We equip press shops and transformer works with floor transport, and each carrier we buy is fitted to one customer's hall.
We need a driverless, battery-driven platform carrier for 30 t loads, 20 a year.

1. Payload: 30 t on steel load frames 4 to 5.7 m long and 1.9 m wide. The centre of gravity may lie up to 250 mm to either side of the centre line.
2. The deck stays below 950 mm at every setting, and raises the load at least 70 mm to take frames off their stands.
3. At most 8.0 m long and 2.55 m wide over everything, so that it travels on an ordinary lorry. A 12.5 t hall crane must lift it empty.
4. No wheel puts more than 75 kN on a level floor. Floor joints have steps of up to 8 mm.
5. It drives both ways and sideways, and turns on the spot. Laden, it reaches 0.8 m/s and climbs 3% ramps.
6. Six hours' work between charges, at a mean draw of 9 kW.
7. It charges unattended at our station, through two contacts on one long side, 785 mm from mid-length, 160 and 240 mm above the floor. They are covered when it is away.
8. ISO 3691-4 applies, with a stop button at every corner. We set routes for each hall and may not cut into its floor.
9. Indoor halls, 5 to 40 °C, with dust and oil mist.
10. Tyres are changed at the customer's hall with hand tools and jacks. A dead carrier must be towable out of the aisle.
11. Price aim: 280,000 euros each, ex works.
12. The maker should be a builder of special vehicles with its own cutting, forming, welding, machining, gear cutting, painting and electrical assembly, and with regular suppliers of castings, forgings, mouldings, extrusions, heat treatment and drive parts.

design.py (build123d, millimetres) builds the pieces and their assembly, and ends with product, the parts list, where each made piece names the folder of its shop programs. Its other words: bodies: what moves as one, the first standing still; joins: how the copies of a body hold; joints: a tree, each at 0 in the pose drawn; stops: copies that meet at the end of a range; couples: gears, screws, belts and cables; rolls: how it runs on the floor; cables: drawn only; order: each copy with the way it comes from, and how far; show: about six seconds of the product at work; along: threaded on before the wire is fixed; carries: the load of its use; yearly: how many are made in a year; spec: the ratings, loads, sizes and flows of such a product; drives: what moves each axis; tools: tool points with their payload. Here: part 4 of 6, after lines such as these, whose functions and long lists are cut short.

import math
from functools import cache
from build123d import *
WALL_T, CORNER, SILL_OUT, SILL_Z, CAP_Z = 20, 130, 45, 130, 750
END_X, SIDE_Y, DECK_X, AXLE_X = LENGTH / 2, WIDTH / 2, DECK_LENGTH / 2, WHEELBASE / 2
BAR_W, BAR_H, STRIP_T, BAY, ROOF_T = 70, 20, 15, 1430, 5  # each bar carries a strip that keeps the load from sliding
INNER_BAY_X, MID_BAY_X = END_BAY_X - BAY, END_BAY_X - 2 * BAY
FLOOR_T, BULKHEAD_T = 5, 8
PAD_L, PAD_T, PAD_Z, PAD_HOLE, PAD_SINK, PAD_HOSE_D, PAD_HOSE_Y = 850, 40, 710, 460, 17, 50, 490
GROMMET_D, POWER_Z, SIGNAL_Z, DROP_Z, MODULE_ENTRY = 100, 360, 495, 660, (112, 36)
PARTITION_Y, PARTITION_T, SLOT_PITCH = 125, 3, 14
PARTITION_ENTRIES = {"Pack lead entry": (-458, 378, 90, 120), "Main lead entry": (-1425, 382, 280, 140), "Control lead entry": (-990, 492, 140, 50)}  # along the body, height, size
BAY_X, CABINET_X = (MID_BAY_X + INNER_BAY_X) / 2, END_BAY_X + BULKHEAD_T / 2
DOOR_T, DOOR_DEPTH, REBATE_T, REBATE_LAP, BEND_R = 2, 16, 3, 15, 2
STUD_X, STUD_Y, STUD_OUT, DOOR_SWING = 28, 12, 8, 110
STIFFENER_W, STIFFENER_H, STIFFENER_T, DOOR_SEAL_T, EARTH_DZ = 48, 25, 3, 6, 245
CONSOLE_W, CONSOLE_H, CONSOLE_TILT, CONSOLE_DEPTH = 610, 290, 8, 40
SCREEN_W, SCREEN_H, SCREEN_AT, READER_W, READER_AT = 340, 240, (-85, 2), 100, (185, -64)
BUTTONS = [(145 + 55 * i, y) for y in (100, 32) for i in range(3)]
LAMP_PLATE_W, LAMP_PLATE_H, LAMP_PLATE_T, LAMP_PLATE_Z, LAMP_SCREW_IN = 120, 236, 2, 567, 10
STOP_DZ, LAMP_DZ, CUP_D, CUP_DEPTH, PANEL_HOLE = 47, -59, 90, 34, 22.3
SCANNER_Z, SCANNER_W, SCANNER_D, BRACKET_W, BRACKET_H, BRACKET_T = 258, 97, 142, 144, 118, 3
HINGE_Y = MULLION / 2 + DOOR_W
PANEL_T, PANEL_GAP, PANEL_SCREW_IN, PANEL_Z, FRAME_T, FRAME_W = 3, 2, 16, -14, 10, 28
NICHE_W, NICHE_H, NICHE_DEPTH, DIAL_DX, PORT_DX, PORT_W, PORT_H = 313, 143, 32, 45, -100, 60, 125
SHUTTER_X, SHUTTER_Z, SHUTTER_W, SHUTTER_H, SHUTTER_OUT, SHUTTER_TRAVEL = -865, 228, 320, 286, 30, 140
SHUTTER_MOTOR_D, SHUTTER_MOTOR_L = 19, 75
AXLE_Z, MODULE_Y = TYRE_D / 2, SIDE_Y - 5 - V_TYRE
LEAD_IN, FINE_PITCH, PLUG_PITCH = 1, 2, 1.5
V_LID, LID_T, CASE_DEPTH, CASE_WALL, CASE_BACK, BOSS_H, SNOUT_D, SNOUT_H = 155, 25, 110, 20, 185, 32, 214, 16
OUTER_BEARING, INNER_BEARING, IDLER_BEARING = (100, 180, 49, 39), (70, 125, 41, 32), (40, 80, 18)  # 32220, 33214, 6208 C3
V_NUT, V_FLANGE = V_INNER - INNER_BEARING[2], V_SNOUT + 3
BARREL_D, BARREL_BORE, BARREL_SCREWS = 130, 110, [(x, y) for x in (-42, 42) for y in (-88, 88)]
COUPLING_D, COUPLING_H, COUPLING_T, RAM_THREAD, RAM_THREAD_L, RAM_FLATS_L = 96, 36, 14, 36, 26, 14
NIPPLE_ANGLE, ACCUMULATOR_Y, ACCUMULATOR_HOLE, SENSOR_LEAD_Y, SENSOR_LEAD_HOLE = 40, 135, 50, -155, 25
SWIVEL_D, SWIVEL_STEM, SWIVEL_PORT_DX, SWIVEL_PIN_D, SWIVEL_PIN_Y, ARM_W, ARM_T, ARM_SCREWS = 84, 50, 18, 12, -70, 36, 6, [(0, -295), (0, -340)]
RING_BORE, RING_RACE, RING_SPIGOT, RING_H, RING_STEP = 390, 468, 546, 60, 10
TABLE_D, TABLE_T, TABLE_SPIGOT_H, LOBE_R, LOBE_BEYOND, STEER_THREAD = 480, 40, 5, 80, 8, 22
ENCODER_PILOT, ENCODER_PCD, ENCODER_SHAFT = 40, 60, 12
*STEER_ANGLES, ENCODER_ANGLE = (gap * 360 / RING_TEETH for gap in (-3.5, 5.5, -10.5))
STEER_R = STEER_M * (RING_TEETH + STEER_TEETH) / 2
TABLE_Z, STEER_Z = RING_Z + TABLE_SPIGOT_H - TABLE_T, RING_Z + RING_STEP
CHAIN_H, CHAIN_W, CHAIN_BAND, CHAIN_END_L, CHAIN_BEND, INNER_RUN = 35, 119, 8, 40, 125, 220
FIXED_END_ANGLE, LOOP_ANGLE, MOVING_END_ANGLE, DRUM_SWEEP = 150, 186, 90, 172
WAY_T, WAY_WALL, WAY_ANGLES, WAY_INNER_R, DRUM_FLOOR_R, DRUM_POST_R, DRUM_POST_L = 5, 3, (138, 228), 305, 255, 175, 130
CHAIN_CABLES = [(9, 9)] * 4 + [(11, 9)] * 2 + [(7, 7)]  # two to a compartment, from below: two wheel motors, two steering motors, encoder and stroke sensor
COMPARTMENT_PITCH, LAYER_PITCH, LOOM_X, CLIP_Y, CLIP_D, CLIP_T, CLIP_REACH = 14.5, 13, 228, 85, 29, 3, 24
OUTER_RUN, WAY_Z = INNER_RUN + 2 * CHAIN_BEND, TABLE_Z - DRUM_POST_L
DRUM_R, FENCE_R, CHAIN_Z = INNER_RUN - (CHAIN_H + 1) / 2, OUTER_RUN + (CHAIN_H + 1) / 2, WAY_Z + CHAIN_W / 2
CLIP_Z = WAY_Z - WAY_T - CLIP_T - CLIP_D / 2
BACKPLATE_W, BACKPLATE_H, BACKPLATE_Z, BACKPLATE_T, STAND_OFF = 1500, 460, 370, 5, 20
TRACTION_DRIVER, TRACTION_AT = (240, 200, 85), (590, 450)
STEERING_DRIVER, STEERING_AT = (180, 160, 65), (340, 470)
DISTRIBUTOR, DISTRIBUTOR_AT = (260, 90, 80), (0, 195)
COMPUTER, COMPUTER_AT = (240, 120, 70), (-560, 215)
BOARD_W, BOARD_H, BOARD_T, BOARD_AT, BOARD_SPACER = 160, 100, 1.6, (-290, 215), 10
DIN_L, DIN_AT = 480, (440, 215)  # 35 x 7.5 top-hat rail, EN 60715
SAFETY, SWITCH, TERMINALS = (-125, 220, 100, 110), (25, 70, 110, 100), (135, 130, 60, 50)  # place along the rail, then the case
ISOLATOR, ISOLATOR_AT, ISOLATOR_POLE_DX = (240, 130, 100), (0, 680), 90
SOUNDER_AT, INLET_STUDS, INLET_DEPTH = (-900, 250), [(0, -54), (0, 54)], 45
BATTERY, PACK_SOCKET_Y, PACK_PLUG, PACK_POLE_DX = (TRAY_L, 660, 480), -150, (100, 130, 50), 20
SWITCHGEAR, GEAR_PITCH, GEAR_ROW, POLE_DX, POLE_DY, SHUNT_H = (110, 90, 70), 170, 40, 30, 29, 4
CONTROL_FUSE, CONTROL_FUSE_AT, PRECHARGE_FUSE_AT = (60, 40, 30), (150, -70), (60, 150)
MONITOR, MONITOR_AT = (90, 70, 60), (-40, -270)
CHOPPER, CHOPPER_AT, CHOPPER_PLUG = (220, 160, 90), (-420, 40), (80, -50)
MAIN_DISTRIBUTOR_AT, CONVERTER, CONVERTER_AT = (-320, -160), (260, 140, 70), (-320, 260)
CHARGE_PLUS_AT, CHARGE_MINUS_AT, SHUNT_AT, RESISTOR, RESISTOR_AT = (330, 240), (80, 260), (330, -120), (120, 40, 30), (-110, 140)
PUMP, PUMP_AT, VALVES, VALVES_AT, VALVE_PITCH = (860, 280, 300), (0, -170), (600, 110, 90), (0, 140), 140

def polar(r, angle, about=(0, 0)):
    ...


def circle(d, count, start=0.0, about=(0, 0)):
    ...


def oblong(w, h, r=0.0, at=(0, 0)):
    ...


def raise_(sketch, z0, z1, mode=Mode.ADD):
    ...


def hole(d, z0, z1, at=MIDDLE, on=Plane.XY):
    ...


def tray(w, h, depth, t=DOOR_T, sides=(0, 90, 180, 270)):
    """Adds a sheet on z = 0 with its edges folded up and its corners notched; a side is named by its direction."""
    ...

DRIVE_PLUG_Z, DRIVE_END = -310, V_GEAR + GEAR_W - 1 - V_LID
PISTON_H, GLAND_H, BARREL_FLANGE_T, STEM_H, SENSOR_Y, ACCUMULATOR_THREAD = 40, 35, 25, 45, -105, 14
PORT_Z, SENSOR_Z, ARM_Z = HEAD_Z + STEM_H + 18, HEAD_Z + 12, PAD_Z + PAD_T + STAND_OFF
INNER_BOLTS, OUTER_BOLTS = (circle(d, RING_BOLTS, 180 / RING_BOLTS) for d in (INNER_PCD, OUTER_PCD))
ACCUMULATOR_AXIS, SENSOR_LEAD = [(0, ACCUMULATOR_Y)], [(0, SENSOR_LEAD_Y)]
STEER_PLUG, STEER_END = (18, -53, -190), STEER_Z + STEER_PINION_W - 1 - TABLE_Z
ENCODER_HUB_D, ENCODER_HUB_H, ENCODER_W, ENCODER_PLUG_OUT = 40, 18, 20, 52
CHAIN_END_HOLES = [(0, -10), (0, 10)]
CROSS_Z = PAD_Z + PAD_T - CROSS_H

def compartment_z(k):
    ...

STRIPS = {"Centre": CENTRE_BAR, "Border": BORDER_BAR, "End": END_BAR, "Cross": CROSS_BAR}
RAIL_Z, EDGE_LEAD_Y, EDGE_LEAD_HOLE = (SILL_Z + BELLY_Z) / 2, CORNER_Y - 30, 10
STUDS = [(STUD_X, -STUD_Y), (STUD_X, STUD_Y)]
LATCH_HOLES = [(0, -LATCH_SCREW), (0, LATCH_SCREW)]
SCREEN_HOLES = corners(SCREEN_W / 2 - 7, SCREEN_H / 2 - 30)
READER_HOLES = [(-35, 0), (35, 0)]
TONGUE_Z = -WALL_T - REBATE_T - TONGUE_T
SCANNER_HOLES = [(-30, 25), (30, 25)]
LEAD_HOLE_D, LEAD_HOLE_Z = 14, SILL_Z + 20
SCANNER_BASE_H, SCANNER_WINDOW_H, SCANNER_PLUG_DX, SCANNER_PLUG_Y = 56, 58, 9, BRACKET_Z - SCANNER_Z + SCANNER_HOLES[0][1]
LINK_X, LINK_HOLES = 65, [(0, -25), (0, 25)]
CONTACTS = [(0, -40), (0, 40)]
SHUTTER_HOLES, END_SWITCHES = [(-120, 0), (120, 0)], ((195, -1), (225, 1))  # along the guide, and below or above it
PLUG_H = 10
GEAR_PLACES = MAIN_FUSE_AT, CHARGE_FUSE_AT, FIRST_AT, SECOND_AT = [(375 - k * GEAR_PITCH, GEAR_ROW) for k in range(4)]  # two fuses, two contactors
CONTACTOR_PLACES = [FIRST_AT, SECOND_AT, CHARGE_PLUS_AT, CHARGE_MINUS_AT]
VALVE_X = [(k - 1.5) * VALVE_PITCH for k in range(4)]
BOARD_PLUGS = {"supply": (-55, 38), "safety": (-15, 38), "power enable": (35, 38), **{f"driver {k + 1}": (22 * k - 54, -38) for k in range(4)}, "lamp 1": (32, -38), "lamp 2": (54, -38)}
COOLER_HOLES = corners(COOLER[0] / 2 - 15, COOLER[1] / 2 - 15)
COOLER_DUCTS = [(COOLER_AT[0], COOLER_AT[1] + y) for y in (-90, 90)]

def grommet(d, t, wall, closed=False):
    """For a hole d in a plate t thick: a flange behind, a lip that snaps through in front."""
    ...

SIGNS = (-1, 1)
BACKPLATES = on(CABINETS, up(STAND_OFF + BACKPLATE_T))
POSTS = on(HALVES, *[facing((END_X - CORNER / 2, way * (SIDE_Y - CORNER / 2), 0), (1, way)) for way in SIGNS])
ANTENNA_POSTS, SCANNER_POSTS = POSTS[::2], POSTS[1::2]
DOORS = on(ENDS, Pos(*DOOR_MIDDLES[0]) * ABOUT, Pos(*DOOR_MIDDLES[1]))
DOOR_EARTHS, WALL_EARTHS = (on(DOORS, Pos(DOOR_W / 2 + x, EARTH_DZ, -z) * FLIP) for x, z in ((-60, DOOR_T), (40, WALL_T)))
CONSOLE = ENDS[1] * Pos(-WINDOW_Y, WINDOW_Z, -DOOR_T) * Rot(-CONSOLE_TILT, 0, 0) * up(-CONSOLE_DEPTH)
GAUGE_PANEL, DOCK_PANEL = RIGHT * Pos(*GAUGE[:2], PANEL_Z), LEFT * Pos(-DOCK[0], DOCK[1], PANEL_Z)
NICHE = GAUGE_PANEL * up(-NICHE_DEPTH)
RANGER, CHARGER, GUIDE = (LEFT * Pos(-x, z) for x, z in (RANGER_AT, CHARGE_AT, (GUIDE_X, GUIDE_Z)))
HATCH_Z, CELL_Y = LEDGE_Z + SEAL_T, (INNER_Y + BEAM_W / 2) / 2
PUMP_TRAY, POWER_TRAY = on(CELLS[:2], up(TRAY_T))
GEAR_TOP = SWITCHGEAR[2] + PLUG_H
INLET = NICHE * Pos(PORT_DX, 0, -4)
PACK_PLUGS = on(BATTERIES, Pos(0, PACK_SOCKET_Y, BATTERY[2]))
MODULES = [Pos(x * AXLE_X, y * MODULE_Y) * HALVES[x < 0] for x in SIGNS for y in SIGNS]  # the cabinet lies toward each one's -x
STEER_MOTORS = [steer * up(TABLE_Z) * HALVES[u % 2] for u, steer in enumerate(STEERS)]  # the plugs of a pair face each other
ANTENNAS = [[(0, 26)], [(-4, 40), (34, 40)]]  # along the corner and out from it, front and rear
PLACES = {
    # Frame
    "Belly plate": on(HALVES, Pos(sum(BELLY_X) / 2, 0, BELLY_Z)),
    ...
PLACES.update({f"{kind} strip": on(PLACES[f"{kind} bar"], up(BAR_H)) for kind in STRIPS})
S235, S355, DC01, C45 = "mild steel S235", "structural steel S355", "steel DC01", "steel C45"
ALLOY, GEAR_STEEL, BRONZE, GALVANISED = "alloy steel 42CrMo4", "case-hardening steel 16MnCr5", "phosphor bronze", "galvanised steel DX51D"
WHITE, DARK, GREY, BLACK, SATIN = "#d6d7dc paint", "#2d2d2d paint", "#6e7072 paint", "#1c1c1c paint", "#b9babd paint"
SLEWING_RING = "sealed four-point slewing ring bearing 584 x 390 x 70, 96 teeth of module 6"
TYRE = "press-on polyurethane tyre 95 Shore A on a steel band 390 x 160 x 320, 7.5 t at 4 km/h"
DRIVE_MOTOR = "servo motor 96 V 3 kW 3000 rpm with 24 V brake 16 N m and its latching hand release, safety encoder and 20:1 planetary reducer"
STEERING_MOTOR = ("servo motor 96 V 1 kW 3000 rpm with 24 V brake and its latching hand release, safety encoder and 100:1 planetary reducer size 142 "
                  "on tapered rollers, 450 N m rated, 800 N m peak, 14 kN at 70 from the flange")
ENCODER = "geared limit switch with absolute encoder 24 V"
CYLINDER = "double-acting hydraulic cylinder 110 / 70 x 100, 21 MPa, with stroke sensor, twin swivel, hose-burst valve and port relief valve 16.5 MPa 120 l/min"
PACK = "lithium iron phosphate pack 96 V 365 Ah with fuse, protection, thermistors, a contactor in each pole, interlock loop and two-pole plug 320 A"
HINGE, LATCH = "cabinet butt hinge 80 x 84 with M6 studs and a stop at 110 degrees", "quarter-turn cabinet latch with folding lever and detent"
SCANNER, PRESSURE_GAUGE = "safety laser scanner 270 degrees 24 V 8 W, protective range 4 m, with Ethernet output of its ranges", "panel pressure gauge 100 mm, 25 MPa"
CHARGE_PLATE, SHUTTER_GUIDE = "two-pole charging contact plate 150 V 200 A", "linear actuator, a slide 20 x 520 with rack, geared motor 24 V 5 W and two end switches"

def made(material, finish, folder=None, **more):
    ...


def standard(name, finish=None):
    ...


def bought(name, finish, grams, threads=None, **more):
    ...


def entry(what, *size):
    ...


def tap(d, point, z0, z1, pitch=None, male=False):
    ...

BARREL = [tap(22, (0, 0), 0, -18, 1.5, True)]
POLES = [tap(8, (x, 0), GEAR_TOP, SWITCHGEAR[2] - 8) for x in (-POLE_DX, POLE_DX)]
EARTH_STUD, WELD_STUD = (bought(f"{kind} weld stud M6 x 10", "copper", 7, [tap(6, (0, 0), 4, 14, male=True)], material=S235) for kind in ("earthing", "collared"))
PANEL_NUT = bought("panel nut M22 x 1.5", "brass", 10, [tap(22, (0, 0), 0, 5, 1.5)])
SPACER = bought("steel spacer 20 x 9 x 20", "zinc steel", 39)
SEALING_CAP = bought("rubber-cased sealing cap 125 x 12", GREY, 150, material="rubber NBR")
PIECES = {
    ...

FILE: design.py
    "Right side plate": made(S355, WHITE),
    "Left side plate": made(S355, WHITE),
    "Right middle plate": made(S355, WHITE),
    "Left middle plate": made(S355, WHITE),
    "Rear side plate": made(S355, WHITE),
    "Service frame": made(S235, WHITE),
    "Gauge frame": made(S235, WHITE),
    "Dock frame": made(S235, WHITE),
    "Centre ledge": made(S235, DARK),
    "Side ledge": made(S235, DARK),
    "Cross ledge": made(S235, DARK),
    "End ledge": made(S235, DARK),
    "Guard ledge": made(S235, DARK, "end_ledge"),
    "Centre bar": made(S235, DARK),
    "Border bar": made(S235, DARK),
    "End bar": made(S235, DARK),
    "Cross bar": made(S235, DARK),
    "Cabinet floor": made(S235, WHITE),
    "Sill": made(S235, WHITE),
    "Corner foot": made(S235, WHITE),
    "End wall": made(S235, WHITE),
    "Door rebate": made(S235, WHITE),
    "Scanner corner": made(S235, WHITE),
    "Antenna corner": made(S235, WHITE),
    "Corner cap": made(S235, WHITE),
    # Steering
    "Ring gear": bought(SLEWING_RING, "dark steel", 31000, [tap(16, p, RING_H, RING_H - 42) for p in OUTER_BOLTS]),
    "Inner ring": bought(SLEWING_RING, "dark steel", 24000),
    "Levelling washer": standard("ISO7089 M16"),
    "Ring bed": bought("steel-filled epoxy shimming resin for slewing rings, 160 MPa", "dark grey plastic", 480, material="epoxy resin"),
    "Pad screw": standard("ISO4762 M16x60"),
    "Ring screw": standard("ISO4762 M16x90"),
    "Turntable": made(S355, GREY),
    "Table grommet": bought("membrane cable entry with strain relief for a 25 hole in 40 plate", "black rubber", 30, material="rubber EPDM"),
    "Steering gearmotor": bought(STEERING_MOTOR, "black paint", 19000),
    "Steering output": bought(STEERING_MOTOR, "steel", 1500, [tap(12, (0, 0), STEER_END, STEER_END - 28)]),
    "Steering motor screw": standard("ISO4762 M10x40"),
    "Steering pinion": made(GEAR_STEEL, "steel"),
    "Steering washer": made(C45, "blackened steel", "pinion_washer"),
    "Steering pinion screw": standard("ISO10642 M12x30"),
    "Steering encoder": bought(ENCODER, "yellow paint", 900, [tap(6, p, 0, -14) for p in circle(ENCODER_PCD, 4, 45)]),
    "Encoder shaft": bought(ENCODER, "steel", 100),
    "Encoder screw": standard("ISO4762 M6x50"),
    "Encoder pinion": made("acetal (POM)", "white plastic"),
    "Encoder set screw": standard("ISO4026 M6x16"),
    # Cable ways
    "Drum post": bought("hexagon spacer M6 x 130, male and female", "zinc steel", 148, [tap(6, (0, 0), 0, -10, male=True), tap(6, (0, 0), DRUM_POST_L, DRUM_POST_L - 14)]),
    "Drum floor": made(S235, GREY),
    "Cable drum": made(S235, GREY),
    "Drum screw": standard("ISO7380 M6x16"),
    "Cable floor": made(S235, DARK),
    "Cable fence": made(S235, DARK),
    "Chain end": bought("end bracket with strain relief, of an energy chain 35 x 119 x 1058 that opens link by link, bend radius 125, reverse radius 200, seven compartments", "black plastic", 700,
                        [tap(6, p, 0, 10) for p in CHAIN_END_HOLES]),
    "Chain end screw": standard("ISO7380 M6x12"),
    "Loom clip": bought("cushioned P clip 29 for M6", "zinc steel", 25),
    "Clip screw": standard("ISO7380 M6x8"),
    "Hose grommet": bought("open grommet for a 50 hole in 40 plate", "black rubber", 50, material="rubber EPDM"),
    # Suspension
    "Guide sleeve": made(S355, GREY),
    "Guide bush": made(BRONZE, "bronze"),
    "Sleeve nipple": bought("grease nipple DIN 71412 A M6", "zinc steel", 3, [tap(6, (0, 0), 0, -5.5, male=True)]),
    "Rod wiper": bought("rod wiper 70 x 80 x 7", "black rubber", 25, material="rubber NBR"),
    "Cylinder barrel": bought(CYLINDER, "black paint", 17000, [tap(22, ACCUMULATOR_AXIS[0], TABLE_T, TABLE_T + ACCUMULATOR_THREAD + 2, PLUG_PITCH)]),
    "Cylinder ram": bought(CYLINDER, "chrome", 7500, [tap(RAM_THREAD, (0, 0), 0, -RAM_THREAD_L, FINE_PITCH, True)]),
    "Cylinder screw": standard("ISO4762 M16x60"),
    "Swivel housing": bought(CYLINDER, "zinc steel", 1700),
    "Arm spacer": SPACER,
    "Torque arm": made(S235, "zinc steel"),
    "Arm screw": standard("ISO4762 M8x40"),
    "Accumulator": bought("diaphragm accumulator 0.75 l, 21 MPa, precharged to 7.5 MPa, on a stem of 14 bore", "black paint", 3200, [tap(22, (0, 0), 0, ACCUMULATOR_THREAD, PLUG_PITCH, True)]),
    "Ram coupling": bought("self-aligning flange coupling M36 x 2 for a piston rod, 160 kN", "blackened steel", 2800, [tap(RAM_THREAD, (0, 0), COUPLING_H, COUPLING_H - RAM_THREAD_L - 3, FINE_PITCH)]),
    "Coupling screw": standard("ISO4762 M10x30"),
    "Saddle": made(S355, GREY),
    "Saddle lug": made(S355, GREY),
    "Guide rod": made(ALLOY, "chrome"),
    "Rod screw": standard("ISO4762 M12x40"),
    "Rod cap": made(C45, "blackened steel"),
    "Rod cap screw": standard("ISO10642 M12x30"),
    "Rocking bush": bought("flanged bronze bush 70 x 80 x 55, flange 100 x 10, with graphite plugs, maintenance-free", "bronze", 740, material=BRONZE),
    "Rocker plate": made(S355, GREY),
    "Rocking pin": made(ALLOY, "chrome"),
    "Keeper": made(S235, "zinc steel"),
    "Keeper screw": standard("ISO4762 M10x25"),
    # Gear units and wheels
    "Gear case": made("ductile iron", GREY),
    "Gear lid": made(S355, GREY),
    "Lid dowel": standard("ISO2338 12x40"),
    "Lid screw": standard("ISO4762 M10x45"),
    "Tie dowel": standard("ISO2338 16x40"),
    "Tie bolt": standard("ISO4762 M20x150"),
    "Oil plug": bought("DIN 906 plug M16 x 1.5, one magnetic and one vented", "blackened steel", 14, [tap(16, (0, 0), 0, -12, PLUG_PITCH, True)]),
    "End cap": SEALING_CAP,
    "Bearing carrier": made(S355, GREY),
    "Carrier screw": standard("ISO4762 M10x30"),
    "Hub cap": SEALING_CAP,
    "Hub O ring": standard("ORING 146x3"),
    "Hub seal": bought("cassette shaft seal 120 x 180 x 12", "black rubber", 300, material="rubber NBR"),
    "Outer cup": bought("tapered roller bearing 32220", "steel", 1700),
    "Outer cone": bought("tapered roller bearing 32220", "steel", 3300),
    "Inner cup": bought("tapered roller bearing 33214", "steel", 700),
    "Inner cone": bought("tapered roller bearing 33214", "steel", 1400),
    "Wheel shaft": made(ALLOY, "blackened steel", threads=[tap(INNER_BEARING[0], (0, 0), V_NUT - V_FLANGE - 1, V_NUT - V_FLANGE - 14, FINE_PITCH, True)]),
    "Wheel key": bought("parallel key DIN 6885 A 22 x 14 x 40", "steel", 85),
    "Wheel gear": made(GEAR_STEEL, "steel"),
    "Gear spacer": made(C45, "steel"),
    "Locknut": bought("self-locking shaft nut KMK 14, M70 x 2", "steel", 240, [tap(INNER_BEARING[0], (0, 0), 0, 12, FINE_PITCH)]),
    "Idler gear": made(GEAR_STEEL, "steel"),
    "Idler inner ring": bought("ball bearing 6208 C3", "steel", 150),
    "Idler outer ring": bought("ball bearing 6208 C3", "steel", 220),
    "Drive gearmotor": bought(DRIVE_MOTOR, "black paint", 28000),
    "Drive output": bought(DRIVE_MOTOR, "steel", 1500, [tap(12, (0, 0), DRIVE_END, DRIVE_END - 28)]),
    "Drive motor screw": standard("ISO4762 M10x35"),
    "Drive pinion": made(GEAR_STEEL, "steel"),
    "Pinion washer": made(C45, "blackened steel"),
    "Pinion screw": standard("ISO10642 M12x30"),
    "Rim": made(S355, BLACK),
    "Tyre band": bought(TYRE, BLACK, 10300, material=S235),
    "Tyre": bought(TYRE, "#1c1c1c rubber", 5900),
    "Wheel bolt": standard("ISO4762 M16x90", "blackened steel"),
    # Power and hydraulics
    "Grommet": bought("open grommet for a 100 hole in 8 plate", "black rubber", 60, material="rubber EPDM"),
    "Power entry": entry("a supply pair"),
    "Front power entry": entry("a supply pair and the isolator's two leads"),
    "Front cabinet entry": entry("the front control leads"),
    "Front bay entry": entry("the front control leads and hoses"),
    "Rear bay entry": entry("the rear control leads and hoses"),
    "Rear cabinet entry": entry("the rear control leads"),
    "Module entry": entry("a module's fourteen cables", *MODULE_ENTRY),
    **{name: entry(f"the {name.split()[0].lower()} leads", w, h) for name, (x, z, w, h) in PARTITION_ENTRIES.items()},
    "Battery": bought(PACK, "#2f7d4a paint", 400000),
    "Pack plug": bought(PACK, "dark grey plastic", 900),
    "Pump tray": made(S235, "zinc steel"),
    "Power tray": made(S235, "zinc steel"),
    "Tray screw": standard("ISO4762 M12x25"),
    "Power pack": bought("hydraulic power pack 96 V 5 kW, with its motor controller, 18 l/min, relief valve 16 MPa, 25 l tank", "#2b4f8c paint", 62000),
    "Valve bank": bought("bank of four 24 V double-acting seat valve sections with pressure sensors and a normally closed link valve", "aluminium", 17000),
    "Pump screw": standard("ISO4762 M8x12"),
    "Main fuse": bought("fuse 500 A 150 V in its holder", "white plastic", 800, POLES),
    "Charge fuse": bought("fuse 200 A 150 V in its holder", "white plastic", 600, POLES),
    "Isolator": bought("enclosed battery isolator switch 600 A 150 V, finger-safe, with a padlockable handle and an auxiliary contact", "red plastic", 3200),
    "Isolator screw": standard("ISO4762 M5x8"),
    "Contactor": bought("contactor 600 A 150 V, 1500 A for 30 s, coil 24 V with varistor, mirror contact", "black plastic", 1100, POLES),
    "Shunt": bought("current shunt 600 A, 1500 A for 30 s, with isolated CAN transducer, on its base", "brass", 700, POLES),
    "Bus link": made("copper", "orange paint"),
    "Link screw": standard("ISO4762 M8x25"),
    "Pole screw": standard("ISO4762 M8x16"),
    "Pole cap": bought("push-on insulating cap for an M8 terminal", "red rubber", 6, material="rubber EPDM"),
    "Control fuse": bought("fuse 16 A 150 V in a touch-proof holder", "white plastic", 90),
    "Precharge fuse": bought("fuse 4 A 150 V in a touch-proof holder", "white plastic", 90),
    "Precharge resistor": bought("precharge resistor 68 ohm 200 W", "aluminium", 300),
    "Insulation monitor": bought("insulation monitor for 150 V DC, 24 V 2 W, earthed by its screws", "grey plastic", 300),
    "Converter": bought("isolated converter 96 V to 24 V 1000 W with an enable input", "aluminium", 2500),
    "Brake chopper": bought("brake chopper 112 V with its resistor of 0.3 ohm, 40 kW for 1 s, and thermal cut-out", "aluminium", 5500),
    "Distributor": bought("fused distributor 150 V 600 A, 1500 A for 30 s, five ways", "dark grey plastic", 2200),
    "Gear screw": standard("ISO4762 M5x10"),
    "Power guard": made(GALVANISED, "zinc steel"),
    "Guard screw": standard("ISO7380 M6x12"),
    # Cabinets
    "Backplate": made(S235, "zinc steel"),
    "Backplate spacer": SPACER,
    "Backplate screw": standard("ISO4762 M8x35"),
    "Traction driver": bought("dual servo driver 96 V, 2 x 100 A peak, two-channel safe torque off, safe stop with a monitored ramp, safe brake outputs and safety bus", "aluminium", 4500),
    "Steering driver": bought("dual servo driver 96 V, 2 x 35 A peak, two-channel safe torque off, safe stop with a monitored ramp, safe brake outputs, safety bus and sensor inputs", "aluminium", 2000),
    "Computer": bought("fanless vehicle computer 24 V 40 W with CAN, Ethernet, inertial unit and remote control receiver", "dark grey paint", 2400),
    "Mounting rail": bought("top-hat rail 35 x 7.5 x 480, EN 60715", "zinc steel", 160),
    "Device screw": standard("ISO4762 M5x8"),
    "Mounting screw": standard("ISO4762 M5x6"),
    "Safety controller": bought("two-channel safety controller 24 V 15 W with inputs, outputs and safety bus, rail clip", "yellow plastic", 1000),
    "Network switch": bought("Ethernet switch with radio client 24 V 10 W, rail clip", "dark grey plastic", 600),
    "Terminal strip": bought("fused terminal block 24 V 30 A, rail clip", "grey plastic", 350),
    "Board spacer": bought("hexagon spacer M3 x 10, male and female", "brass", 2, [tap(3, (0, 0), 0, -6, male=True), tap(3, (0, 0), BOARD_SPACER, BOARD_SPACER - 7)]),
    "Stop board": made("FR4", "green"),
    "Board screw": standard("ISO4762 M3x6"),
    "Cooler": bought("air-to-air cabinet heat exchanger with two fans 24 V 40 W", "light grey paint", 5000, [tap(6, p, 0, 14) for p in COOLER_HOLES]),
    "Cooler screw": standard("ISO4762 M6x20"),
    "Sounder": bought("multi-tone sounder 24 V 6 W, 105 dB at 1 m, IP65", "red plastic", 300, BARREL),
    "Sounder nut": PANEL_NUT,
    "Roof": made(S235, DARK),
    "Roof screw": standard("ISO10642 M6x16", "blackened steel"),
    # Doors
    "Door": made(DC01, WHITE),
    "Display door": made(DC01, WHITE),
    "Door stiffener": made(S355, WHITE),
    "Door seal": bought("self-adhesive hollow EPDM foam strip 14 x 6, soft", "black rubber", 60, material="foam"),
    "Frame leaf": bought(HINGE, SATIN, 250, [tap(6, p, 0, -WALL_T - STUD_OUT, male=True) for p in STUDS]),
    "Door leaf": bought(HINGE, SATIN, 175, [tap(6, (-x, y), 0, -DOOR_T - STIFFENER_T - STUD_OUT, male=True) for x, y in STUDS]),
    "Hinge nut": standard("ISO4032 M6"),
    "Door nut": standard("ISO4032 M6"),
    "Door earth stud": EARTH_STUD,
    "Door earth nut": standard("ISO4032 M6"),
    "Wall earth stud": EARTH_STUD,
    "Wall earth nut": standard("ISO4032 M6"),
    "Latch": bought(LATCH, SATIN, 260, [tap(4, p, 0, 7) for p in LATCH_HOLES]),
    "Latch barrel": bought(LATCH, SATIN, 95, [tap(5, (0, 0), TONGUE_Z + 0.2, TONGUE_Z + 12)]),
    "Latch tongue": bought("ramped latch tongue 88 with a square of 7", "zinc steel", 60),
    "Tongue screw": standard("ISO7380 M5x10"),
    "Latch screw": standard("ISO4762 M4x8"),
    "Console": made(DC01, WHITE),
    "Screen": bought("15 inch touch panel 24 V 25 W", "#0b1a45 plastic", 3200, [tap(4, p, 0, 8) for p in SCREEN_HOLES]),
    "Reader": bought("card reader 24 V 2 W", "black plastic", 250, [tap(4, p, 0, 8) for p in READER_HOLES]),
    "Console screw": standard("ISO4762 M4x8"),
    "Button": bought("push button 22 mm 24 V", "stainless steel", 40, BARREL),
    "Button nut": PANEL_NUT,
    # Corners and bumpers
    "Lamp plate": made(DC01, WHITE),
    "Stop cup": made(S235, "#b89a1c paint"),
    "Stop button": bought("emergency stop button 22 mm, two break contacts, twist release", "#e0262a plastic", 80, BARREL),
    "Lamp": bought("LED lamp 72 mm 24 V 5 W", "#ffffff plastic", 110, BARREL),
    "Corner nut": PANEL_NUT,
    "Lamp plate screw": standard("ISO7380 M4x6"),
    "Scanner bracket": made(S235, "#26272a paint"),
    "Scanner": bought(SCANNER, "black plastic", 1100, [tap(5, (x, SCANNER_PLUG_Y), 0, 10) for x, y in SCANNER_HOLES]),
    "Scanner window": bought(SCANNER, "#1d1a45 plastic", 200),
    "Scanner screw": standard("ISO4762 M5x10"),
    "Bracket screw": standard("ISO7380 M5x10", "blackened steel"),
    "Whip antenna": bought("radio whip antenna on a magnet base", "black plastic", 70),
    "Stub antenna": bought("remote control stub antenna on a magnet base", "black plastic", 60),
    "Antenna grommet": bought("open grommet for a 14 hole in 6 plate", "black rubber", 2, material="rubber EPDM"),
    "Lead bush": bought("flanged cable bush 10 x 6.5 x 70", "black plastic", 4, material="PA6"),
    "Bumper rail": made("aluminium 6063-T6", "aluminium"),
    "Rail screw": standard("ISO10642 M6x12"),
    "Safety edge": bought("pressure-sensitive safety edge 55 x 58 x 1870, 8.2 kohm, its lead at one end", "#2a2c30 rubber", 2600, material="rubber EPDM"),
    # Side fittings
    "Service panel": made(DC01, WHITE),
    "Gauge panel": made(DC01, WHITE),
    "Dock panel": made(DC01, WHITE),
    "Panel screw": standard("ISO4762 M8x12", "blackened steel"),
    "Gauge niche": made(DC01, WHITE),
    "Pressure gauge": bought(PRESSURE_GAUGE, "#77797c paint", 600, BARREL),
    "Gauge pointer": bought(PRESSURE_GAUGE, "black plastic", 1),
    "Port cover": made(DC01, GREY),
    "Port nut": standard("CLINCH M4"),
    "Port screw": standard("ISO4762 M4x8", "blackened steel"),
    "Inlet stud": WELD_STUD,
    "Service inlet": bought("two-pole service inlet 24 V 40 A with fuse and blocking diode", "black plastic", 180),
    "Inlet nut": standard("ISO4032 M6"),
    "Dock marker": made(DC01, WHITE),
    "Dock link": bought("infrared charger link 24 V 1 W", "light grey plastic", 90, [tap(4, p, 0, 8) for p in LINK_HOLES]),
    "Dock link screw": standard("ISO4762 M4x8"),
    "Ranger plate": made(DC01, WHITE),
    "Range sensor": bought("ultrasonic range sensor 24 V 1 W", "light grey plastic", 90, BARREL),
    "Fitting nut": PANEL_NUT,
    "Ranger screw": standard("ISO7380 M6x12"),
    "Charge plate": bought(CHARGE_PLATE, "black plastic", 500),
    "Charge contact": bought(CHARGE_PLATE, "copper", 220),
    "Charge screw": standard("ISO10642 M6x20"),
    "Shutter guide": bought(SHUTTER_GUIDE, "aluminium", 450),
    "Guide screw": standard("ISO10642 M6x25"),
    "Shutter carriage": bought(SHUTTER_GUIDE, "aluminium", 400, [tap(5, p, SHUTTER_OUT - DOOR_T, SHUTTER_OUT - DOOR_T - 10) for p in SHUTTER_HOLES]),
    "Shutter stop": standard("ISO4762 M8x30"),

    "Shutter": made(DC01, WHITE),
    "Shutter screw": standard("ISO7380 M5x10"),
    # Hatches
    "Hatch": made(S355, DARK),
    "Narrow hatch": made(S355, DARK),
    "Hatch rib": made(S235, DARK),
    "Hatch seal": bought("self-adhesive hollow EPDM foam strip 18 x 7", "black rubber", 150, material="foam"),
    "Narrow seal": bought("self-adhesive hollow EPDM foam strip 18 x 7, soft", "black rubber", 90, material="foam"),
    "Hatch handle": bought("snap-in recessed pull 130 x 55, 300 N", "#0c0c0c plastic", 35, material="PA6"),
    # Deck
    **{f"{kind} strip": bought(f"anti-slip strip of hard rubber, 90 Shore A, {w} x {STRIP_T}, cut to {length:g}", "#2d2d2d rubber", round(w * STRIP_T * length / 800), material="rubber NBR")
       for kind, (w, _, length) in STRIPS.items()},
}


# Cables and hoses; each ends at its terminal without its lug, plug or fitting
def spot(frame, x=0.0, y=0.0, z=0.0):
    return (frame * Pos(x, y, z)).position


def heading(frame, x, y, z):
    return spot(frame, x, y, z) - spot(frame)


def mark(body, point, way):
    return [body, [round(v, 1) for v in point], [round(v, 3) for v in way]]


def course(points, radius=None):
    """Places and directions along straight runs that are joined by bends; without one radius for all, each corner is (x, y, z, radius)."""
    places = [Vector(*tuple(p)[:3]) for p in points]
    ways = [(b - a).normalized() for a, b in zip(places, places[1:])]
    laid = [(places[0], ways[0])]
    for point, corner, a, b in zip(points[1:], places[1:], ways, ways[1:]):
        reach = (radius or point[3]) * math.tan(math.radians(a.get_angle(b)) / 2)
        laid += [(corner - a * reach, a), (corner + b * reach, b)]
    return laid + [(places[-1], ways[-1])]


def alongside(middle, start):
    """A cable that starts beside the middle of a loom and keeps its place in it round every bend."""
    offset, laid = start - middle[0][0], []
    for (point, way), (_, before) in zip(middle, middle[:1] + middle):
        if before.get_angle(way) > 0.01:
            offset = offset.rotate(Axis((0, 0, 0), before.cross(way)), before.get_angle(way))
        laid.append((point + offset, way))
    return laid


def lay(points, d, body="frame"):
    """A cable by itself, with bends of three diameters' radius."""
    points = [Vector(p) for p in points]
    return [mark(body, p, way) for p, way in course([p for p, before in zip(points, [None] + points) if before is None or (p - before).length > 0.01], 3 * d)]


def joined(d, finish, marks):
    return {"d": d, "finish": finish, "through": [m for m, before in zip(marks, [None] + marks) if before is None or math.dist(m[1], before[1]) > 0.5]}


def cable(d, finish, *runs):
    """Each run is (body, points); between two runs the cable hangs free."""
    return joined(d, finish, [m for body, points in runs for m in lay(points, d, body)])


def fixed(d, finish, *points):
    return cable(d, finish, ("frame", points))


def beside(points, shift):
    """The same way, moved aside; its ends stay on their terminals."""
    points, shift = [Vector(p) for p in points], Vector(shift, shift, shift)
    ends = [(b - a).normalized() for a, b in (points[:2], points[-2:])]
    return [points[0] + shift - ends[0] * shift.dot(ends[0]), *(p + shift for p in points[1:-1]), points[-1] + shift - ends[1] * shift.dot(ends[1])]


PLUS, MINUS, MOTOR_LEAD, SIGNAL, HOSE = "red rubber", "black rubber", "orange rubber", "grey rubber", "#151515 rubber"
HOSE_Z, HOSE_DX, FEED_Z, MAIN_Z = PAD_Z + PAD_T + 31, 8, POWER_Z + 14, POWER_Z - 24
DRIVER_TOP = TRACTION_AT[1] + TRACTION_DRIVER[1] / 2 + PLUG_H


def pair(d, *points):
    return [fixed(d, finish, *beside(points, way * 0.44 * d)) for finish, way in ((PLUS, 1), (MINUS, -1))]


def chain_arc(r, first, last, about=(0, 0)):
    steps, turn = math.ceil(abs(last - first) / 45), math.copysign(90, last - first)
    return [(Vector(*polar(r, a, about), CHAIN_Z), Vector(polar(1, a + turn))) for a in (first + (last - first) * i / steps for i in range(steps + 1))]


def chain_courses():
    """The middle of the chain: its part that stays on the floor with the loop, and its part on the drum."""
    loop = chain_arc(CHAIN_BEND, LOOP_ANGLE, LOOP_ANGLE + 180, polar(INNER_RUN + CHAIN_BEND, LOOP_ANGLE))
    return chain_arc(OUTER_RUN, FIXED_END_ANGLE, LOOP_ANGLE) + loop, chain_arc(INNER_RUN, LOOP_ANGLE, MOVING_END_ANGLE)[1:]


def cabinet_courses(inward):
    """From the chain's fixed end up to the bulkhead, and from there to the traction driver and over to the steering driver."""
    wall, plugs = AXLE_X - CABINET_X, AXLE_X - CABINET_X - STAND_OFF - BACKPLATE_T - 30
    end = polar(OUTER_RUN, FIXED_END_ANGLE)
    out = polar(CHAIN_END_L + 36, FIXED_END_ANGLE - 90, end)
    back, riser = polar(70, FIXED_END_ANGLE - 30, out), wall + 129
    y, over, beyond = CHAIN_Z - compartment_z(5), DROP_Z + 90, inward * (MODULE_Y - STEERING_AT[0])
    return [course(points) for points in (
        [(*end, CHAIN_Z), (*out, CHAIN_Z, 60), (*back, CHAIN_Z, 60), (riser, back[1], CHAIN_Z, 80), (riser, back[1], DROP_Z, 42), (riser, 0, DROP_Z, 80), (wall - 8, 0, DROP_Z)],
        [(wall - 8, 0, DROP_Z), (plugs, 0, DROP_Z, 42), (plugs, 0, DRIVER_TOP)],
        [(wall - 8, y, DROP_Z), (plugs, y, DROP_Z, 42), (plugs, y, over, 48), (plugs, beyond, over, 48), (plugs, beyond, DRIVER_TOP)])]


def turntable_courses():
    """From the chain's moving end, for each of its cables: the middle of its loom on the turntable, and on the axle.
    A wheel motor's loom hangs from its clip in a loop that rolls through the stroke, and never bends under 11 diameters."""
    def start(z, aside=0):
        return [(0, INNER_RUN + aside, z), (LOOM_X + aside, INNER_RUN + aside, z, 135 + aside)]

    low, high = ((compartment_z(k) + compartment_z(k + 1)) / 2 for k in (0, 2))
    first = [(0, INNER_RUN, low), (150, INNER_RUN, low, 70), (LOOM_X, 150, CLIP_Z, 70), (LOOM_X, CLIP_Y - 10, CLIP_Z)]
    second = [*start(high), (LOOM_X, -110, high, 80), (110, -LOOM_X, CLIP_Z, 80), (-LOOM_X, -LOOM_X, CLIP_Z, 130), (-LOOM_X, 10 - CLIP_Y, CLIP_Z)]
    r, looms = (CLIP_Z - AXLE_Z) / 2, []
    for way, points in ((1, first), (-1, second)):
        x, far = way * LOOM_X, way * (20 - r)
        looms += 4 * [(course(points), course([points[-1], (x, far, CLIP_Z, r), (x, far, AXLE_Z, r), (x, -way * (V_LID + DRIVE_PLUG_Z), AXLE_Z)])[2:])]
    for k, motor in ((4, STEER_MOTORS[0]), (5, STEER_MOTORS[1])):
        plug, drop = (spot(MODULES[0].inverse() * motor, STEER_PLUG[0], STEER_PLUG[1] - out, STEER_PLUG[2]) for out in (0, 43))
        z = compartment_z(k)
        looms += 2 * [(course([*start(z), (LOOM_X, drop.Y, z, 45), (drop.X, drop.Y, z, 42), (*drop, 42), plug]), [])]
    z, aside, sensor = compartment_z(6), LAYER_PITCH / 2, TABLE_Z + SENSOR_Z
    bend, plug = (polar(STEER_R - ENCODER_PLUG_OUT - out, ENCODER_ANGLE) for out in (44, 0))
    looms.append((course([*start(z, -aside), (LOOM_X - aside, -35, z, 60), (150, -180, z, 40), (0, SENSOR_LEAD_Y, z, 21), (0, SENSOR_LEAD_Y, sensor, 21), (0, SENSOR_Y, sensor)]), []))
    return looms + [(course([*start(z, aside), (LOOM_X + aside, -40, z, 60), (*bend, z, 25), (*plug, z)]), [])]


def module_cables(k):
    module, end, side, table = MODULES[k], SIGNS[k // 2], SIGNS[k % 2], f"turntable {k + 1}"
    (floor, drum), (rising, to_traction, to_steering) = chain_courses(), cabinet_courses(end * side)
    outward, cables = Vector(polar(1, FIXED_END_ANGLE)), []

    def marks(body, laid, way=1):
        return [mark(body, spot(module, *p), heading(module, *(direction * way))) for p, direction in laid[::way]]

    def in_chain(start):
        laid = alongside(floor + drum, start)
        return laid[-1][0], marks("frame", laid[:len(floor)]) + marks(table, laid[len(floor):])

    for n, (looped, hanging) in enumerate(turntable_courses()):
        d = CHAIN_CABLES[n // 2][n % 2]
        start = floor[0][0] + outward * (0.5 - n % 2) * LAYER_PITCH + (0, 0, compartment_z(n // 2) - CHAIN_Z)
        rise = alongside(rising, start)
        through, chain = in_chain(start)
        tail = alongside(looped + hanging, through)
        laid = marks("frame", rise + alongside(to_traction if hanging else to_steering, rise[-1][0]), -1) + chain
        laid += marks(table, tail[:len(looped)]) + marks(f"axle {k + 1}", tail[len(looped):])
        cables.append(joined(d, SIGNAL if n in (3, 7, 9, 11, 12, 13) else MOTOR_LEAD, laid))
    cables += [joined(CHAIN_BAND, "black plastic", in_chain(floor[0][0] + (0, 0, way * (CHAIN_W - CHAIN_BAND) / 2))[1]) for way in SIGNS]  # the chain's two side bands
    for d, dx, lane, way in ((14, 0, 23, -1), (10, 25 * end * side, 8, 1)):  # hoses to the piston's side and to the rod's
        valve, z = spot(PUMP_TRAY * Pos(*VALVES_AT), VALVE_X[(0, 1, 3, 2)[k]] + dx, 42, VALVES[2]), SIGNAL_Z + 25
        x, y, port = end * (AXLE_X + way * HOSE_DX), side * (MODULE_Y - PAD_HOSE_Y), (end * (AXLE_X + way * SWIVEL_PORT_DX), side * MODULE_Y)
        cables.append(fixed(d, HOSE, valve, (valve.X, valve.Y, z), (valve.X, side * lane, z), (x, side * lane, z), (x, y, z), (x, y, HOSE_Z), (*port, HOSE_Z), (*port, TABLE_Z + PORT_Z)))
    return cables


def earth_strap(k):
    return cable(4, "#7fae1f rubber", (f"door {k + 1}", [spot(DOOR_EARTHS[k], z=z) for z in (14, 80)]), ("frame", [spot(WALL_EARTHS[k], z=z) for z in (70, 14)]))


def rail_plug(unit, k):
    """The k-th socket in the front of a unit on the rail."""
    return DIN_AT[0] + unit[0] - unit[1] / 2 + 10 + 9 * k, DIN_AT[1] + 12 * (-1) ** k, unit[3] + PLUG_H


def computer_plug(k):
    return COMPUTER_AT[0] - 100 + 20 * k, COMPUTER_AT[1] - 30, COMPUTER[2] + PLUG_H


def board_plug(name, dx=0):
    return BOARD_AT[0] + BOARD_PLUGS[name][0] + dx, BOARD_AT[1] + BOARD_PLUGS[name][1], BOARD_SPACER + BOARD_T


def cabinet_cables(c):
    panel, face, cables, wires = BACKPLATES[c], END_X - CABINET_X - STAND_OFF - BACKPLATE_T, [], []

    def lane():
        """The next free way along the cabinet's floor: height, and depth in front of the backplate."""
        wires.append(len(wires))
        return 88 + 7 * (wires[-1] // 8), 150 + 7 * (wires[-1] % 8)

    def home(u, plug, height, depth):
        along = [(u, height, depth), (plug[0], height, depth)] if abs(u - plug[0]) > 36 else []
        return [spot(panel, *p) for p in (*along, (plug[0], plug[1], depth), plug)]

    def hop(a, b, d=6):
        height, depth = lane()
        cables.append(fixed(d, SIGNAL, spot(panel, *a), spot(panel, a[0], a[1], depth), *home(a[0], b, height, depth)))

    def from_corner(post, z, plug, *start, d=6):
        height, depth = lane()
        inward = face - CORNER / 2 - depth
        turn = spot(post, 0, z, -inward * math.sqrt(2))
        cables.append(fixed(d, SIGNAL, *[spot(post, *p) for p in start], turn, *home((panel.inverse() * Pos(turn)).position.X, plug, height, depth)))

    for k, way in enumerate(SIGNS):
        for n, (case, (u, h), column, run, d) in enumerate(((TRACTION_DRIVER, TRACTION_AT, 100, 290, 12), (STEERING_DRIVER, STEERING_AT, 50, 330, 7))):
            points = [(column, DISTRIBUTOR_AT[1], DISTRIBUTOR[2] + PLUG_H), (column, DISTRIBUTOR_AT[1], 134), (column, run, 134), (u - 40, run, 134), (u - 40, run, 30), (u - 40, h - case[1] / 2 - PLUG_H, 30)]
            cables += pair(d, *[spot(panel, way * x, y, z) for x, y, z in points])
            front = h - case[1] / 2 + 25, case[2] + PLUG_H
            hop((way * u + 12, *front), board_plug(f"driver {2 * k + n + 1}"))
            hop((way * u, *front), rail_plug(SAFETY, 12 + 2 * k + n))
            hop((way * u - 12, *front), computer_plug(2 * k + n))
        post = POSTS[2 * c + k]
        from_corner(post, LAMP_PLATE_Z + STOP_DZ, rail_plug(SAFETY, k), (0, LAMP_PLATE_Z + STOP_DZ, -LAMP_PLATE_T - CUP_DEPTH - 35))
        from_corner(post, LAMP_PLATE_Z + LAMP_DZ, board_plug(f"lamp {k + 1}"), (0, LAMP_PLATE_Z + LAMP_DZ, -38))
    for way, plug in zip(SIGNS, (rail_plug(SAFETY, 2), computer_plug(9))):
        start = way * SCANNER_PLUG_DX, SCANNER_Z + SCANNER_PLUG_Y
        from_corner(SCANNER_POSTS[c], start[1] + 4 * way, plug, (*start, BRACKET_T - 12), (*start, -30))
    for k, (x, out) in enumerate(ANTENNAS[c]):
        from_corner(ANTENNA_POSTS[c], LEAD_HOLE_Z, rail_plug(SWITCH, k) if c else computer_plug(8), (x, LEAD_HOLE_Z, out - 9), (3 * k - 1.5, LEAD_HOLE_Z, 4), (3 * k - 1.5, LEAD_HOLE_Z, -20), d=3)
    edge, plug = (EDGE_LEAD_Y, RAIL_Z), rail_plug(SAFETY, 11)
    cables.append(fixed(5, SIGNAL, spot(panel, *edge, face + SILL_OUT + 7), spot(panel, *edge, 210), *home(EDGE_LEAD_Y, plug, RAIL_Z, 210)))
    u, z, plug = COOLER_DUCTS[0][0], COOLER_DUCTS[0][1] - 15, rail_plug(TERMINALS, 0)
    cables.append(fixed(6, SIGNAL, *[spot(panel, *p) for p in ((u, z, -STAND_OFF - BACKPLATE_T - BULKHEAD_T - 25), (u, z, 100), (plug[0], z, 100), (*plug[:2], 100), plug)]))
    hop((*SOUNDER_AT, 38 - STAND_OFF - BACKPLATE_T - BULKHEAD_T), rail_plug(SAFETY, 22), 5)
    for k, plug in enumerate((board_plug("supply"), rail_plug(SAFETY, 4), rail_plug(SWITCH, 2), computer_plug(4))):
        hop(rail_plug(TERMINALS, k + 1), plug)
    hop(rail_plug(SAFETY, 5), board_plug("safety"))
    hop(rail_plug(SAFETY, 6), rail_plug(SWITCH, 3))
    hop(rail_plug(SWITCH, 4), computer_plug(5))
    backs = [(*SCREEN_AT, DOOR_T - 35), (*READER_AT, DOOR_T - 15), *[(*p, DOOR_T - 38) for p in BUTTONS]] if c else []
    for k, (x, y, z) in enumerate(backs):
        u, height, depth = 60 - HINGE_Y + 5 * k, *lane()
        loop = [spot(CONSOLE, x, y, z), spot(CONSOLE, x, y, -48 - 5 * k), spot(CONSOLE, -CONSOLE_W / 2 - 5, y, -48 - 5 * k)]
        plug = computer_plug(6 + k) if k < 2 else rail_plug(TERMINALS, 6) if k == 2 else rail_plug(SAFETY, 14 + k)
        slack = [(u, 300, 230), (u, 200 + 5 * k, 230), (u + 300, 200 + 5 * k, 230), (u + 300, height, 230)]
        cables.append(cable(4, SIGNAL, ("door 3", loop), ("frame", [*[spot(panel, *p) for p in slack], *home(u + 300, plug, height, depth)])))
    return cables


def trunk_cables():
    def tray(x, y, z):
        return spot(POWER_TRAY, x, y, z)

    def rise(start, z):
        return [start, Vector(start.X, start.Y, z)]

    def into(c, y, z, plug, depth):
        """Out of the gap between the main beams to a socket in a cabinet."""
        u = SIGNS[c] * y
        return [spot(BACKPLATES[c], *p) for p in ((u, z, depth), (plug[0], z, depth), (plug[0], plug[1], depth), plug)]

    def to_beams(start, y, z, slot=None):
        """A control lead from the switchgear's cell has its slot in the partition's entry."""
        x = start.X if slot is None else PARTITION_ENTRIES["Control lead entry"][0] + SLOT_PITCH * slot
        return [*rise(start, z), *([] if slot is None else [Vector(x, PARTITION_Y + 45, z)]), Vector(x, y, z)]

    def pole(at, way, side):
        """One end of a unit's left or right pole."""
        return tray(at[0] + way * POLE_DX, at[1] + side * POLE_DY, GEAR_TOP)

    def top(case, at, x):
        return tray(at[0] + x, at[1], case[2] + PLUG_H)

    def bridge(d, finish, a, b, z):
        return fixed(d, finish, *rise(a, z), *rise(b, z)[::-1])

    def to_front(d, run, y, dz, plug, slot=None):
        """A control lead, in its lane of the duct."""
        return fixed(d, SIGNAL, *run[:-1], *to_beams(run[-1], y, SIGNAL_Z + dz, slot), *into(0, y, SIGNAL_Z + dz, plug, 165 + y / 2))

    ways = [top(DISTRIBUTOR, MAIN_DISTRIBUTOR_AT, 50 * k) for k in range(-2, 3)]
    converter = [tray(CONVERTER_AT[0] + x, CONVERTER_AT[1] - 35, CONVERTER[2] + PLUG_H) for x in (-110, 50, 110)]
    cables, motor = [], spot(PUMP_TRAY, PUMP_AT[0] + 300, PUMP_AT[1], 240)
    for c, (way, feed) in enumerate(zip(SIGNS, (FEED_Z, POWER_Z))):
        cables += pair(17, *to_beams(ways[c], 0, feed), *into(c, 0, feed, (*DISTRIBUTOR_AT, DISTRIBUTOR[2] + PLUG_H), 160))
        cables.append(fixed(10, SIGNAL, *to_beams(converter[2 * c], 26, SIGNAL_Z + 7, c - 4), *into(c, 26, SIGNAL_Z + 7, rail_plug(TERMINALS, 12), 135 if c else 175)))
        y, z, post = 14 * way, POWER_Z - 14 * way, Vector(BAY_X + 50 * way, way * (CELL_Y - BATTERY[1] / 2 - PLUG_H), POWER_Z - 14 * way)
        for finish, shift, target in ((PLUS, 8, pole(MAIN_FUSE_AT, 1, way)), (MINUS, -8, pole(SHUNT_AT, 1, way))):
            x, over = target.X + 150, z + shift + 35 * (way < 0)  # the far pack's leads cross over the rear cabinet's
            plug, drop = (spot(PACK_PLUGS[c], -math.copysign(PACK_POLE_DX, shift), -PACK_PLUG[1] - out, PACK_PLUG[2] / 2) for out in (0, 120))
            run = [(drop.X, y + shift, z + shift), (-MID_BAY_X - 25, y + shift, z + shift), (x, y + shift, over), (x, target.Y, over)]
            cables.append(fixed(19, finish, plug, *rise(drop, z + shift), *run, *rise(target, over)[::-1]))
        z = SIGNAL_Z - 27
        cables.append(fixed(6, SIGNAL, (post.X, post.Y, z - 50), (post.X, 8 * way, z - 50), (post.X + 80, 8 * way, z), *into(1, 8 * way, z, computer_plug(8 + 2 * c), 112)))
    x, y, z = BAY_X - 80, CELL_Y - BATTERY[1] / 2 - PLUG_H, SIGNAL_Z - 27  # the interlock loop, from the isolator through both packs
    inside = [spot(BACKPLATES[0], *p) for p in ((18, z, 60), (52, z, 60), (52, ISOLATOR_AT[1] - ISOLATOR[1] / 2, 60))]
    cables += [fixed(5, SIGNAL, (x, -y, z), (x, -18, z), *inside), fixed(5, SIGNAL, (x, -y, z - 28), (x, y, z - 28))]
    for way, start in zip(SIGNS, (pole(MAIN_FUSE_AT, -1, -1), pole(FIRST_AT, 1, 1))):  # to the isolator and back
        x, u = -BAY_X - 530 - 20 * way, -way * ISOLATOR_POLE_DX
        inside = [(-14 * way, MAIN_Z, 60), (u, SIGNAL_Z - 25, 60), (u, ISOLATOR_AT[1] - ISOLATOR[1] / 2, 60)]
        cables.append(fixed(26, PLUS, *rise(start, MAIN_Z), (x, start.Y, MAIN_Z), (x, 14 * way, MAIN_Z), *[spot(BACKPLATES[0], *p) for p in inside]))
    cables += pair(12, *to_beams(ways[2], -130, 430), (motor.X, -130, 430), *rise(motor, 430)[::-1])
    brake, chopper = top(DISTRIBUTOR, MAIN_DISTRIBUTOR_AT, 27), spot(POWER_TRAY * Pos(*CHOPPER_AT), *CHOPPER_PLUG, CHOPPER[2] + PLUG_H)
    cables += [bridge(12, finish, brake + (0, 14 * way, 0), chopper - (12 * way, 0, 0), 272 - 14 * way) for finish, way in ((PLUS, 1), (MINUS, -1))]
    cables += [bridge(26, PLUS, pole(SECOND_AT, -1, -1), ways[4] + (0, 13.5, 0), 280), bridge(26, MINUS, pole(SHUNT_AT, -1, -1), ways[4] - (0, 13.5, 0), 280)]
    cables += [bridge(6, PLUS, pole(CHARGE_FUSE_AT, -1, -1), top(CONTROL_FUSE, CONTROL_FUSE_AT, 20), 220), bridge(6, PLUS, top(CONTROL_FUSE, CONTROL_FUSE_AT, -20), converter[1] + (8, 0, 0), 240)]
    cables += [bridge(6, MINUS, ways[3], converter[1] - (8, 0, 0), 230), bridge(4, PLUS, top(CONTROL_FUSE, CONTROL_FUSE_AT, -24), top(MONITOR, MONITOR_AT, 30), 205)]
    cables += [bridge(4, MINUS, ways[3] - (0, 12, 0), top(MONITOR, MONITOR_AT, -30), 215), bridge(4, PLUS, pole(SECOND_AT, 1, 1), top(CONTROL_FUSE, PRECHARGE_FUSE_AT, 20), 225)]
    cables += [bridge(4, PLUS, top(CONTROL_FUSE, PRECHARGE_FUSE_AT, -20), top(RESISTOR, RESISTOR_AT, 45), 175), bridge(4, PLUS, top(RESISTOR, RESISTOR_AT, -45), pole(SECOND_AT, -1, 1), 215)]
    (minus, plus), ends = (spot(CHARGER, *p, -WALL_T - 22) for p in CONTACTS), (pole(CHARGE_MINUS_AT, 1, 1), pole(CHARGE_PLUS_AT, -1, 1))
    cables += [bridge(14, PLUS, pole(CHARGE_FUSE_AT, 1, 1), pole(CHARGE_PLUS_AT, 1, -1), 275), bridge(14, MINUS, pole(SHUNT_AT, -1, 1), pole(CHARGE_MINUS_AT, -1, -1), 250)]
    cables.append(fixed(14, PLUS, plus, (plus.X, ends[1].Y, plus.Z), *rise(ends[1], plus.Z)[::-1]))
    cables.append(fixed(14, MINUS, minus, minus - (0, 60, 0), (ends[0].X, minus.Y - 60, 290), *rise(ends[0], 290)[::-1]))
    coils = [(24, -5, board_plug("power enable", -4), 0), (12, -16, rail_plug(SAFETY, 3), -2), (-24, -5, rail_plug(SAFETY, 7), 4), (12, -5, rail_plug(SAFETY, 10), 1)]
    cables += [to_front(5, [tray(*at, GEAR_TOP)], *coil) for at, coil in zip(CONTACTOR_PLACES, coils)]
    valves, link, shutter = PUMP_TRAY * Pos(*VALVES_AT), spot(DOCK_PANEL, LINK_X, 0, PANEL_T - 18), spot(GUIDE, 0, 0, -SHUTTER_MOTOR_L)
    inlet, ranger, x = spot(INLET, z=-INLET_DEPTH), spot(RANGER, 0, 0, DOOR_T - 38), -INNER_BAY_X - 25
    cables += [to_front(5, [motor + (30, 0, 0)], -12, -16, board_plug("power enable", 4)),
               to_front(9, [spot(valves, -VALVES[0] / 2 + 15, 0, VALVES[2])], -26, -16, rail_plug(SAFETY, 8)),
               to_front(5, [link, link - (0, 40, 0)], -12, -5, computer_plug(6), 3),
               to_front(5, [shutter, shutter - (0, 30, 0), shutter + (40, -30, 0)], 0, -5, rail_plug(SAFETY, 16), 2),
               to_front(5, [top(MONITOR, MONITOR_AT, 0)], 0, -16, rail_plug(SAFETY, 17), -1),
               fixed(10, SIGNAL, inlet, *to_beams(inlet + (0, 40, 0), -26, SIGNAL_Z + 7), *into(0, -26, SIGNAL_Z + 7, rail_plug(TERMINALS, 11), 120)),
               to_front(4, [ranger, ranger - (0, 14, 0), (ranger.X, ranger.Y - 14, CROSS_Z - 20), Vector(x, ranger.Y - 14, CROSS_Z - 20)], 24, -16, computer_plug(7))]
    shunt, y, z = tray(*SHUNT_AT, SWITCHGEAR[2] + SHUNT_H), 36, SIGNAL_Z - 5  # its lead passes under the other control leads
    low = Vector(PARTITION_ENTRIES["Control lead entry"][0] - 4 * SLOT_PITCH, PARTITION_Y + 60, z - 35)
    cables.append(fixed(5, SIGNAL, *rise(shunt, low.Z), *to_beams(low, y, z), *into(0, y, z, computer_plug(10), 150)))
    for y, plug in ((-6, rail_plug(SWITCH, 5)), (6, rail_plug(SAFETY, 9))):
        cables.append(fixed(7, SIGNAL, *into(0, y, SIGNAL_Z + 7, plug, 156 + y)[::-1], *into(1, y, SIGNAL_Z + 7, plug, 156 + y)))
    for y in (-40, 40):
        pump, bank = spot(PUMP_TRAY, PUMP_AT[0] + 25 + y, PUMP_AT[1], 240), spot(valves, y / 2, 38, VALVES[2])
        cables.append(fixed(16, HOSE, *rise(pump, 400), *rise(bank, 400)[::-1]))
    gauge = spot(NICHE, DIAL_DX, 0, DOOR_T - 38)
    return cables + [fixed(6, HOSE, gauge, (gauge.X, spot(valves).Y, gauge.Z), *rise(spot(valves, VALVES[0] / 2 - 12, 0, VALVES[2]), gauge.Z)[::-1])]


CABLES = [c for k in range(len(MODULES)) for c in module_cables(k)] + cabinet_cables(0) + cabinet_cables(1) + trunk_cables() + [earth_strap(k) for k in range(len(DOORS))]


def cable_entry(name, t=BULKHEAD_T, d=GROMMET_D, size=None):
    """A closed grommet, round or oblong, pierced for each cable that crosses it."""
    plane, (w, h) = Plane(PLACES[name][0]), size or (d, d)
    with BuildPart() as part:
        if size:
            raise_(oblong(w + 14, h + 14, 15), -6, 0)
            raise_(oblong(w, h, 8), 0, t)
            extrude(Pos(0, 0, t) * oblong(w + 6, h + 6, 11), 6, taper=35)
        else:
            add(grommet(d, t, 6, closed=True))
        for lead in CABLES:
            points = [plane.to_local_coords(Vector(p)) for _, p, _ in lead["through"]]
            for a, b in zip(points, points[1:]):
                if a.Z * b.Z < 0 and abs(a.X) < w / 2 and abs(a.Y) < h / 2:
                    hole(lead["d"], -6, t + 6, [(a.X, a.Y)])
    return part.part


def partition_entry(name):
    return cable_entry(name, PARTITION_T, size=PARTITION_ENTRIES[name][2:])


# Names of copies
def one(name, k=0):
    return f"{name}-{k + 1}"


def share(k, of, *names):
    """The k-th of so many equal shares of the copies of each piece."""
    return [one(name, i) for name in names for i in range(k * len(PLACES[name]) // of, (k + 1) * len(PLACES[name]) // of)]


def every(*names):
    return share(0, 1, *names)


def shared(how, name, *hosts):
    """Joins the copies of a piece, in equal shares, to the copies of each host."""
    return [[copy, one(host, k), how] for host in hosts for k in range(len(PLACES[host])) for copy in share(k, len(PLACES[host]), name)]


def all_to(how, these, those):
    return [[a, b, how] for a in these for b in those]


# Bodies, joints and drives
BODIES, JOINTS, COUPLES, STOPS, DRIVEN = {"frame": []}, [], [], [], []
MOTOR_RPM, OIL_MPA, LIFT_SPEED = 3000, 16, 8
CYLINDER_NEWTONS = round(OIL_MPA * math.pi * BARREL_BORE**2 / 4, -3)


def geared(watts, ratio, efficiency, overload):
    """What braked servo motors of this power give at their joint."""
    torque = watts / (MOTOR_RPM * math.pi / 30) * ratio * efficiency
    return {"rated": round(torque, -1), "peak": round(overload * torque, -2), "speed": round(6 * MOTOR_RPM / ratio), "brake": True}


def joint(name, kind, parent, frame, origin, axis, body, **more):
    BODIES[name] = body
    JOINTS.append({"name": name if "label" not in more else more.pop("label"), "type": kind, "on": parent, "moves": name, "at": list(spot(frame, *origin)), "axis": list(heading(frame, *axis)), **more})
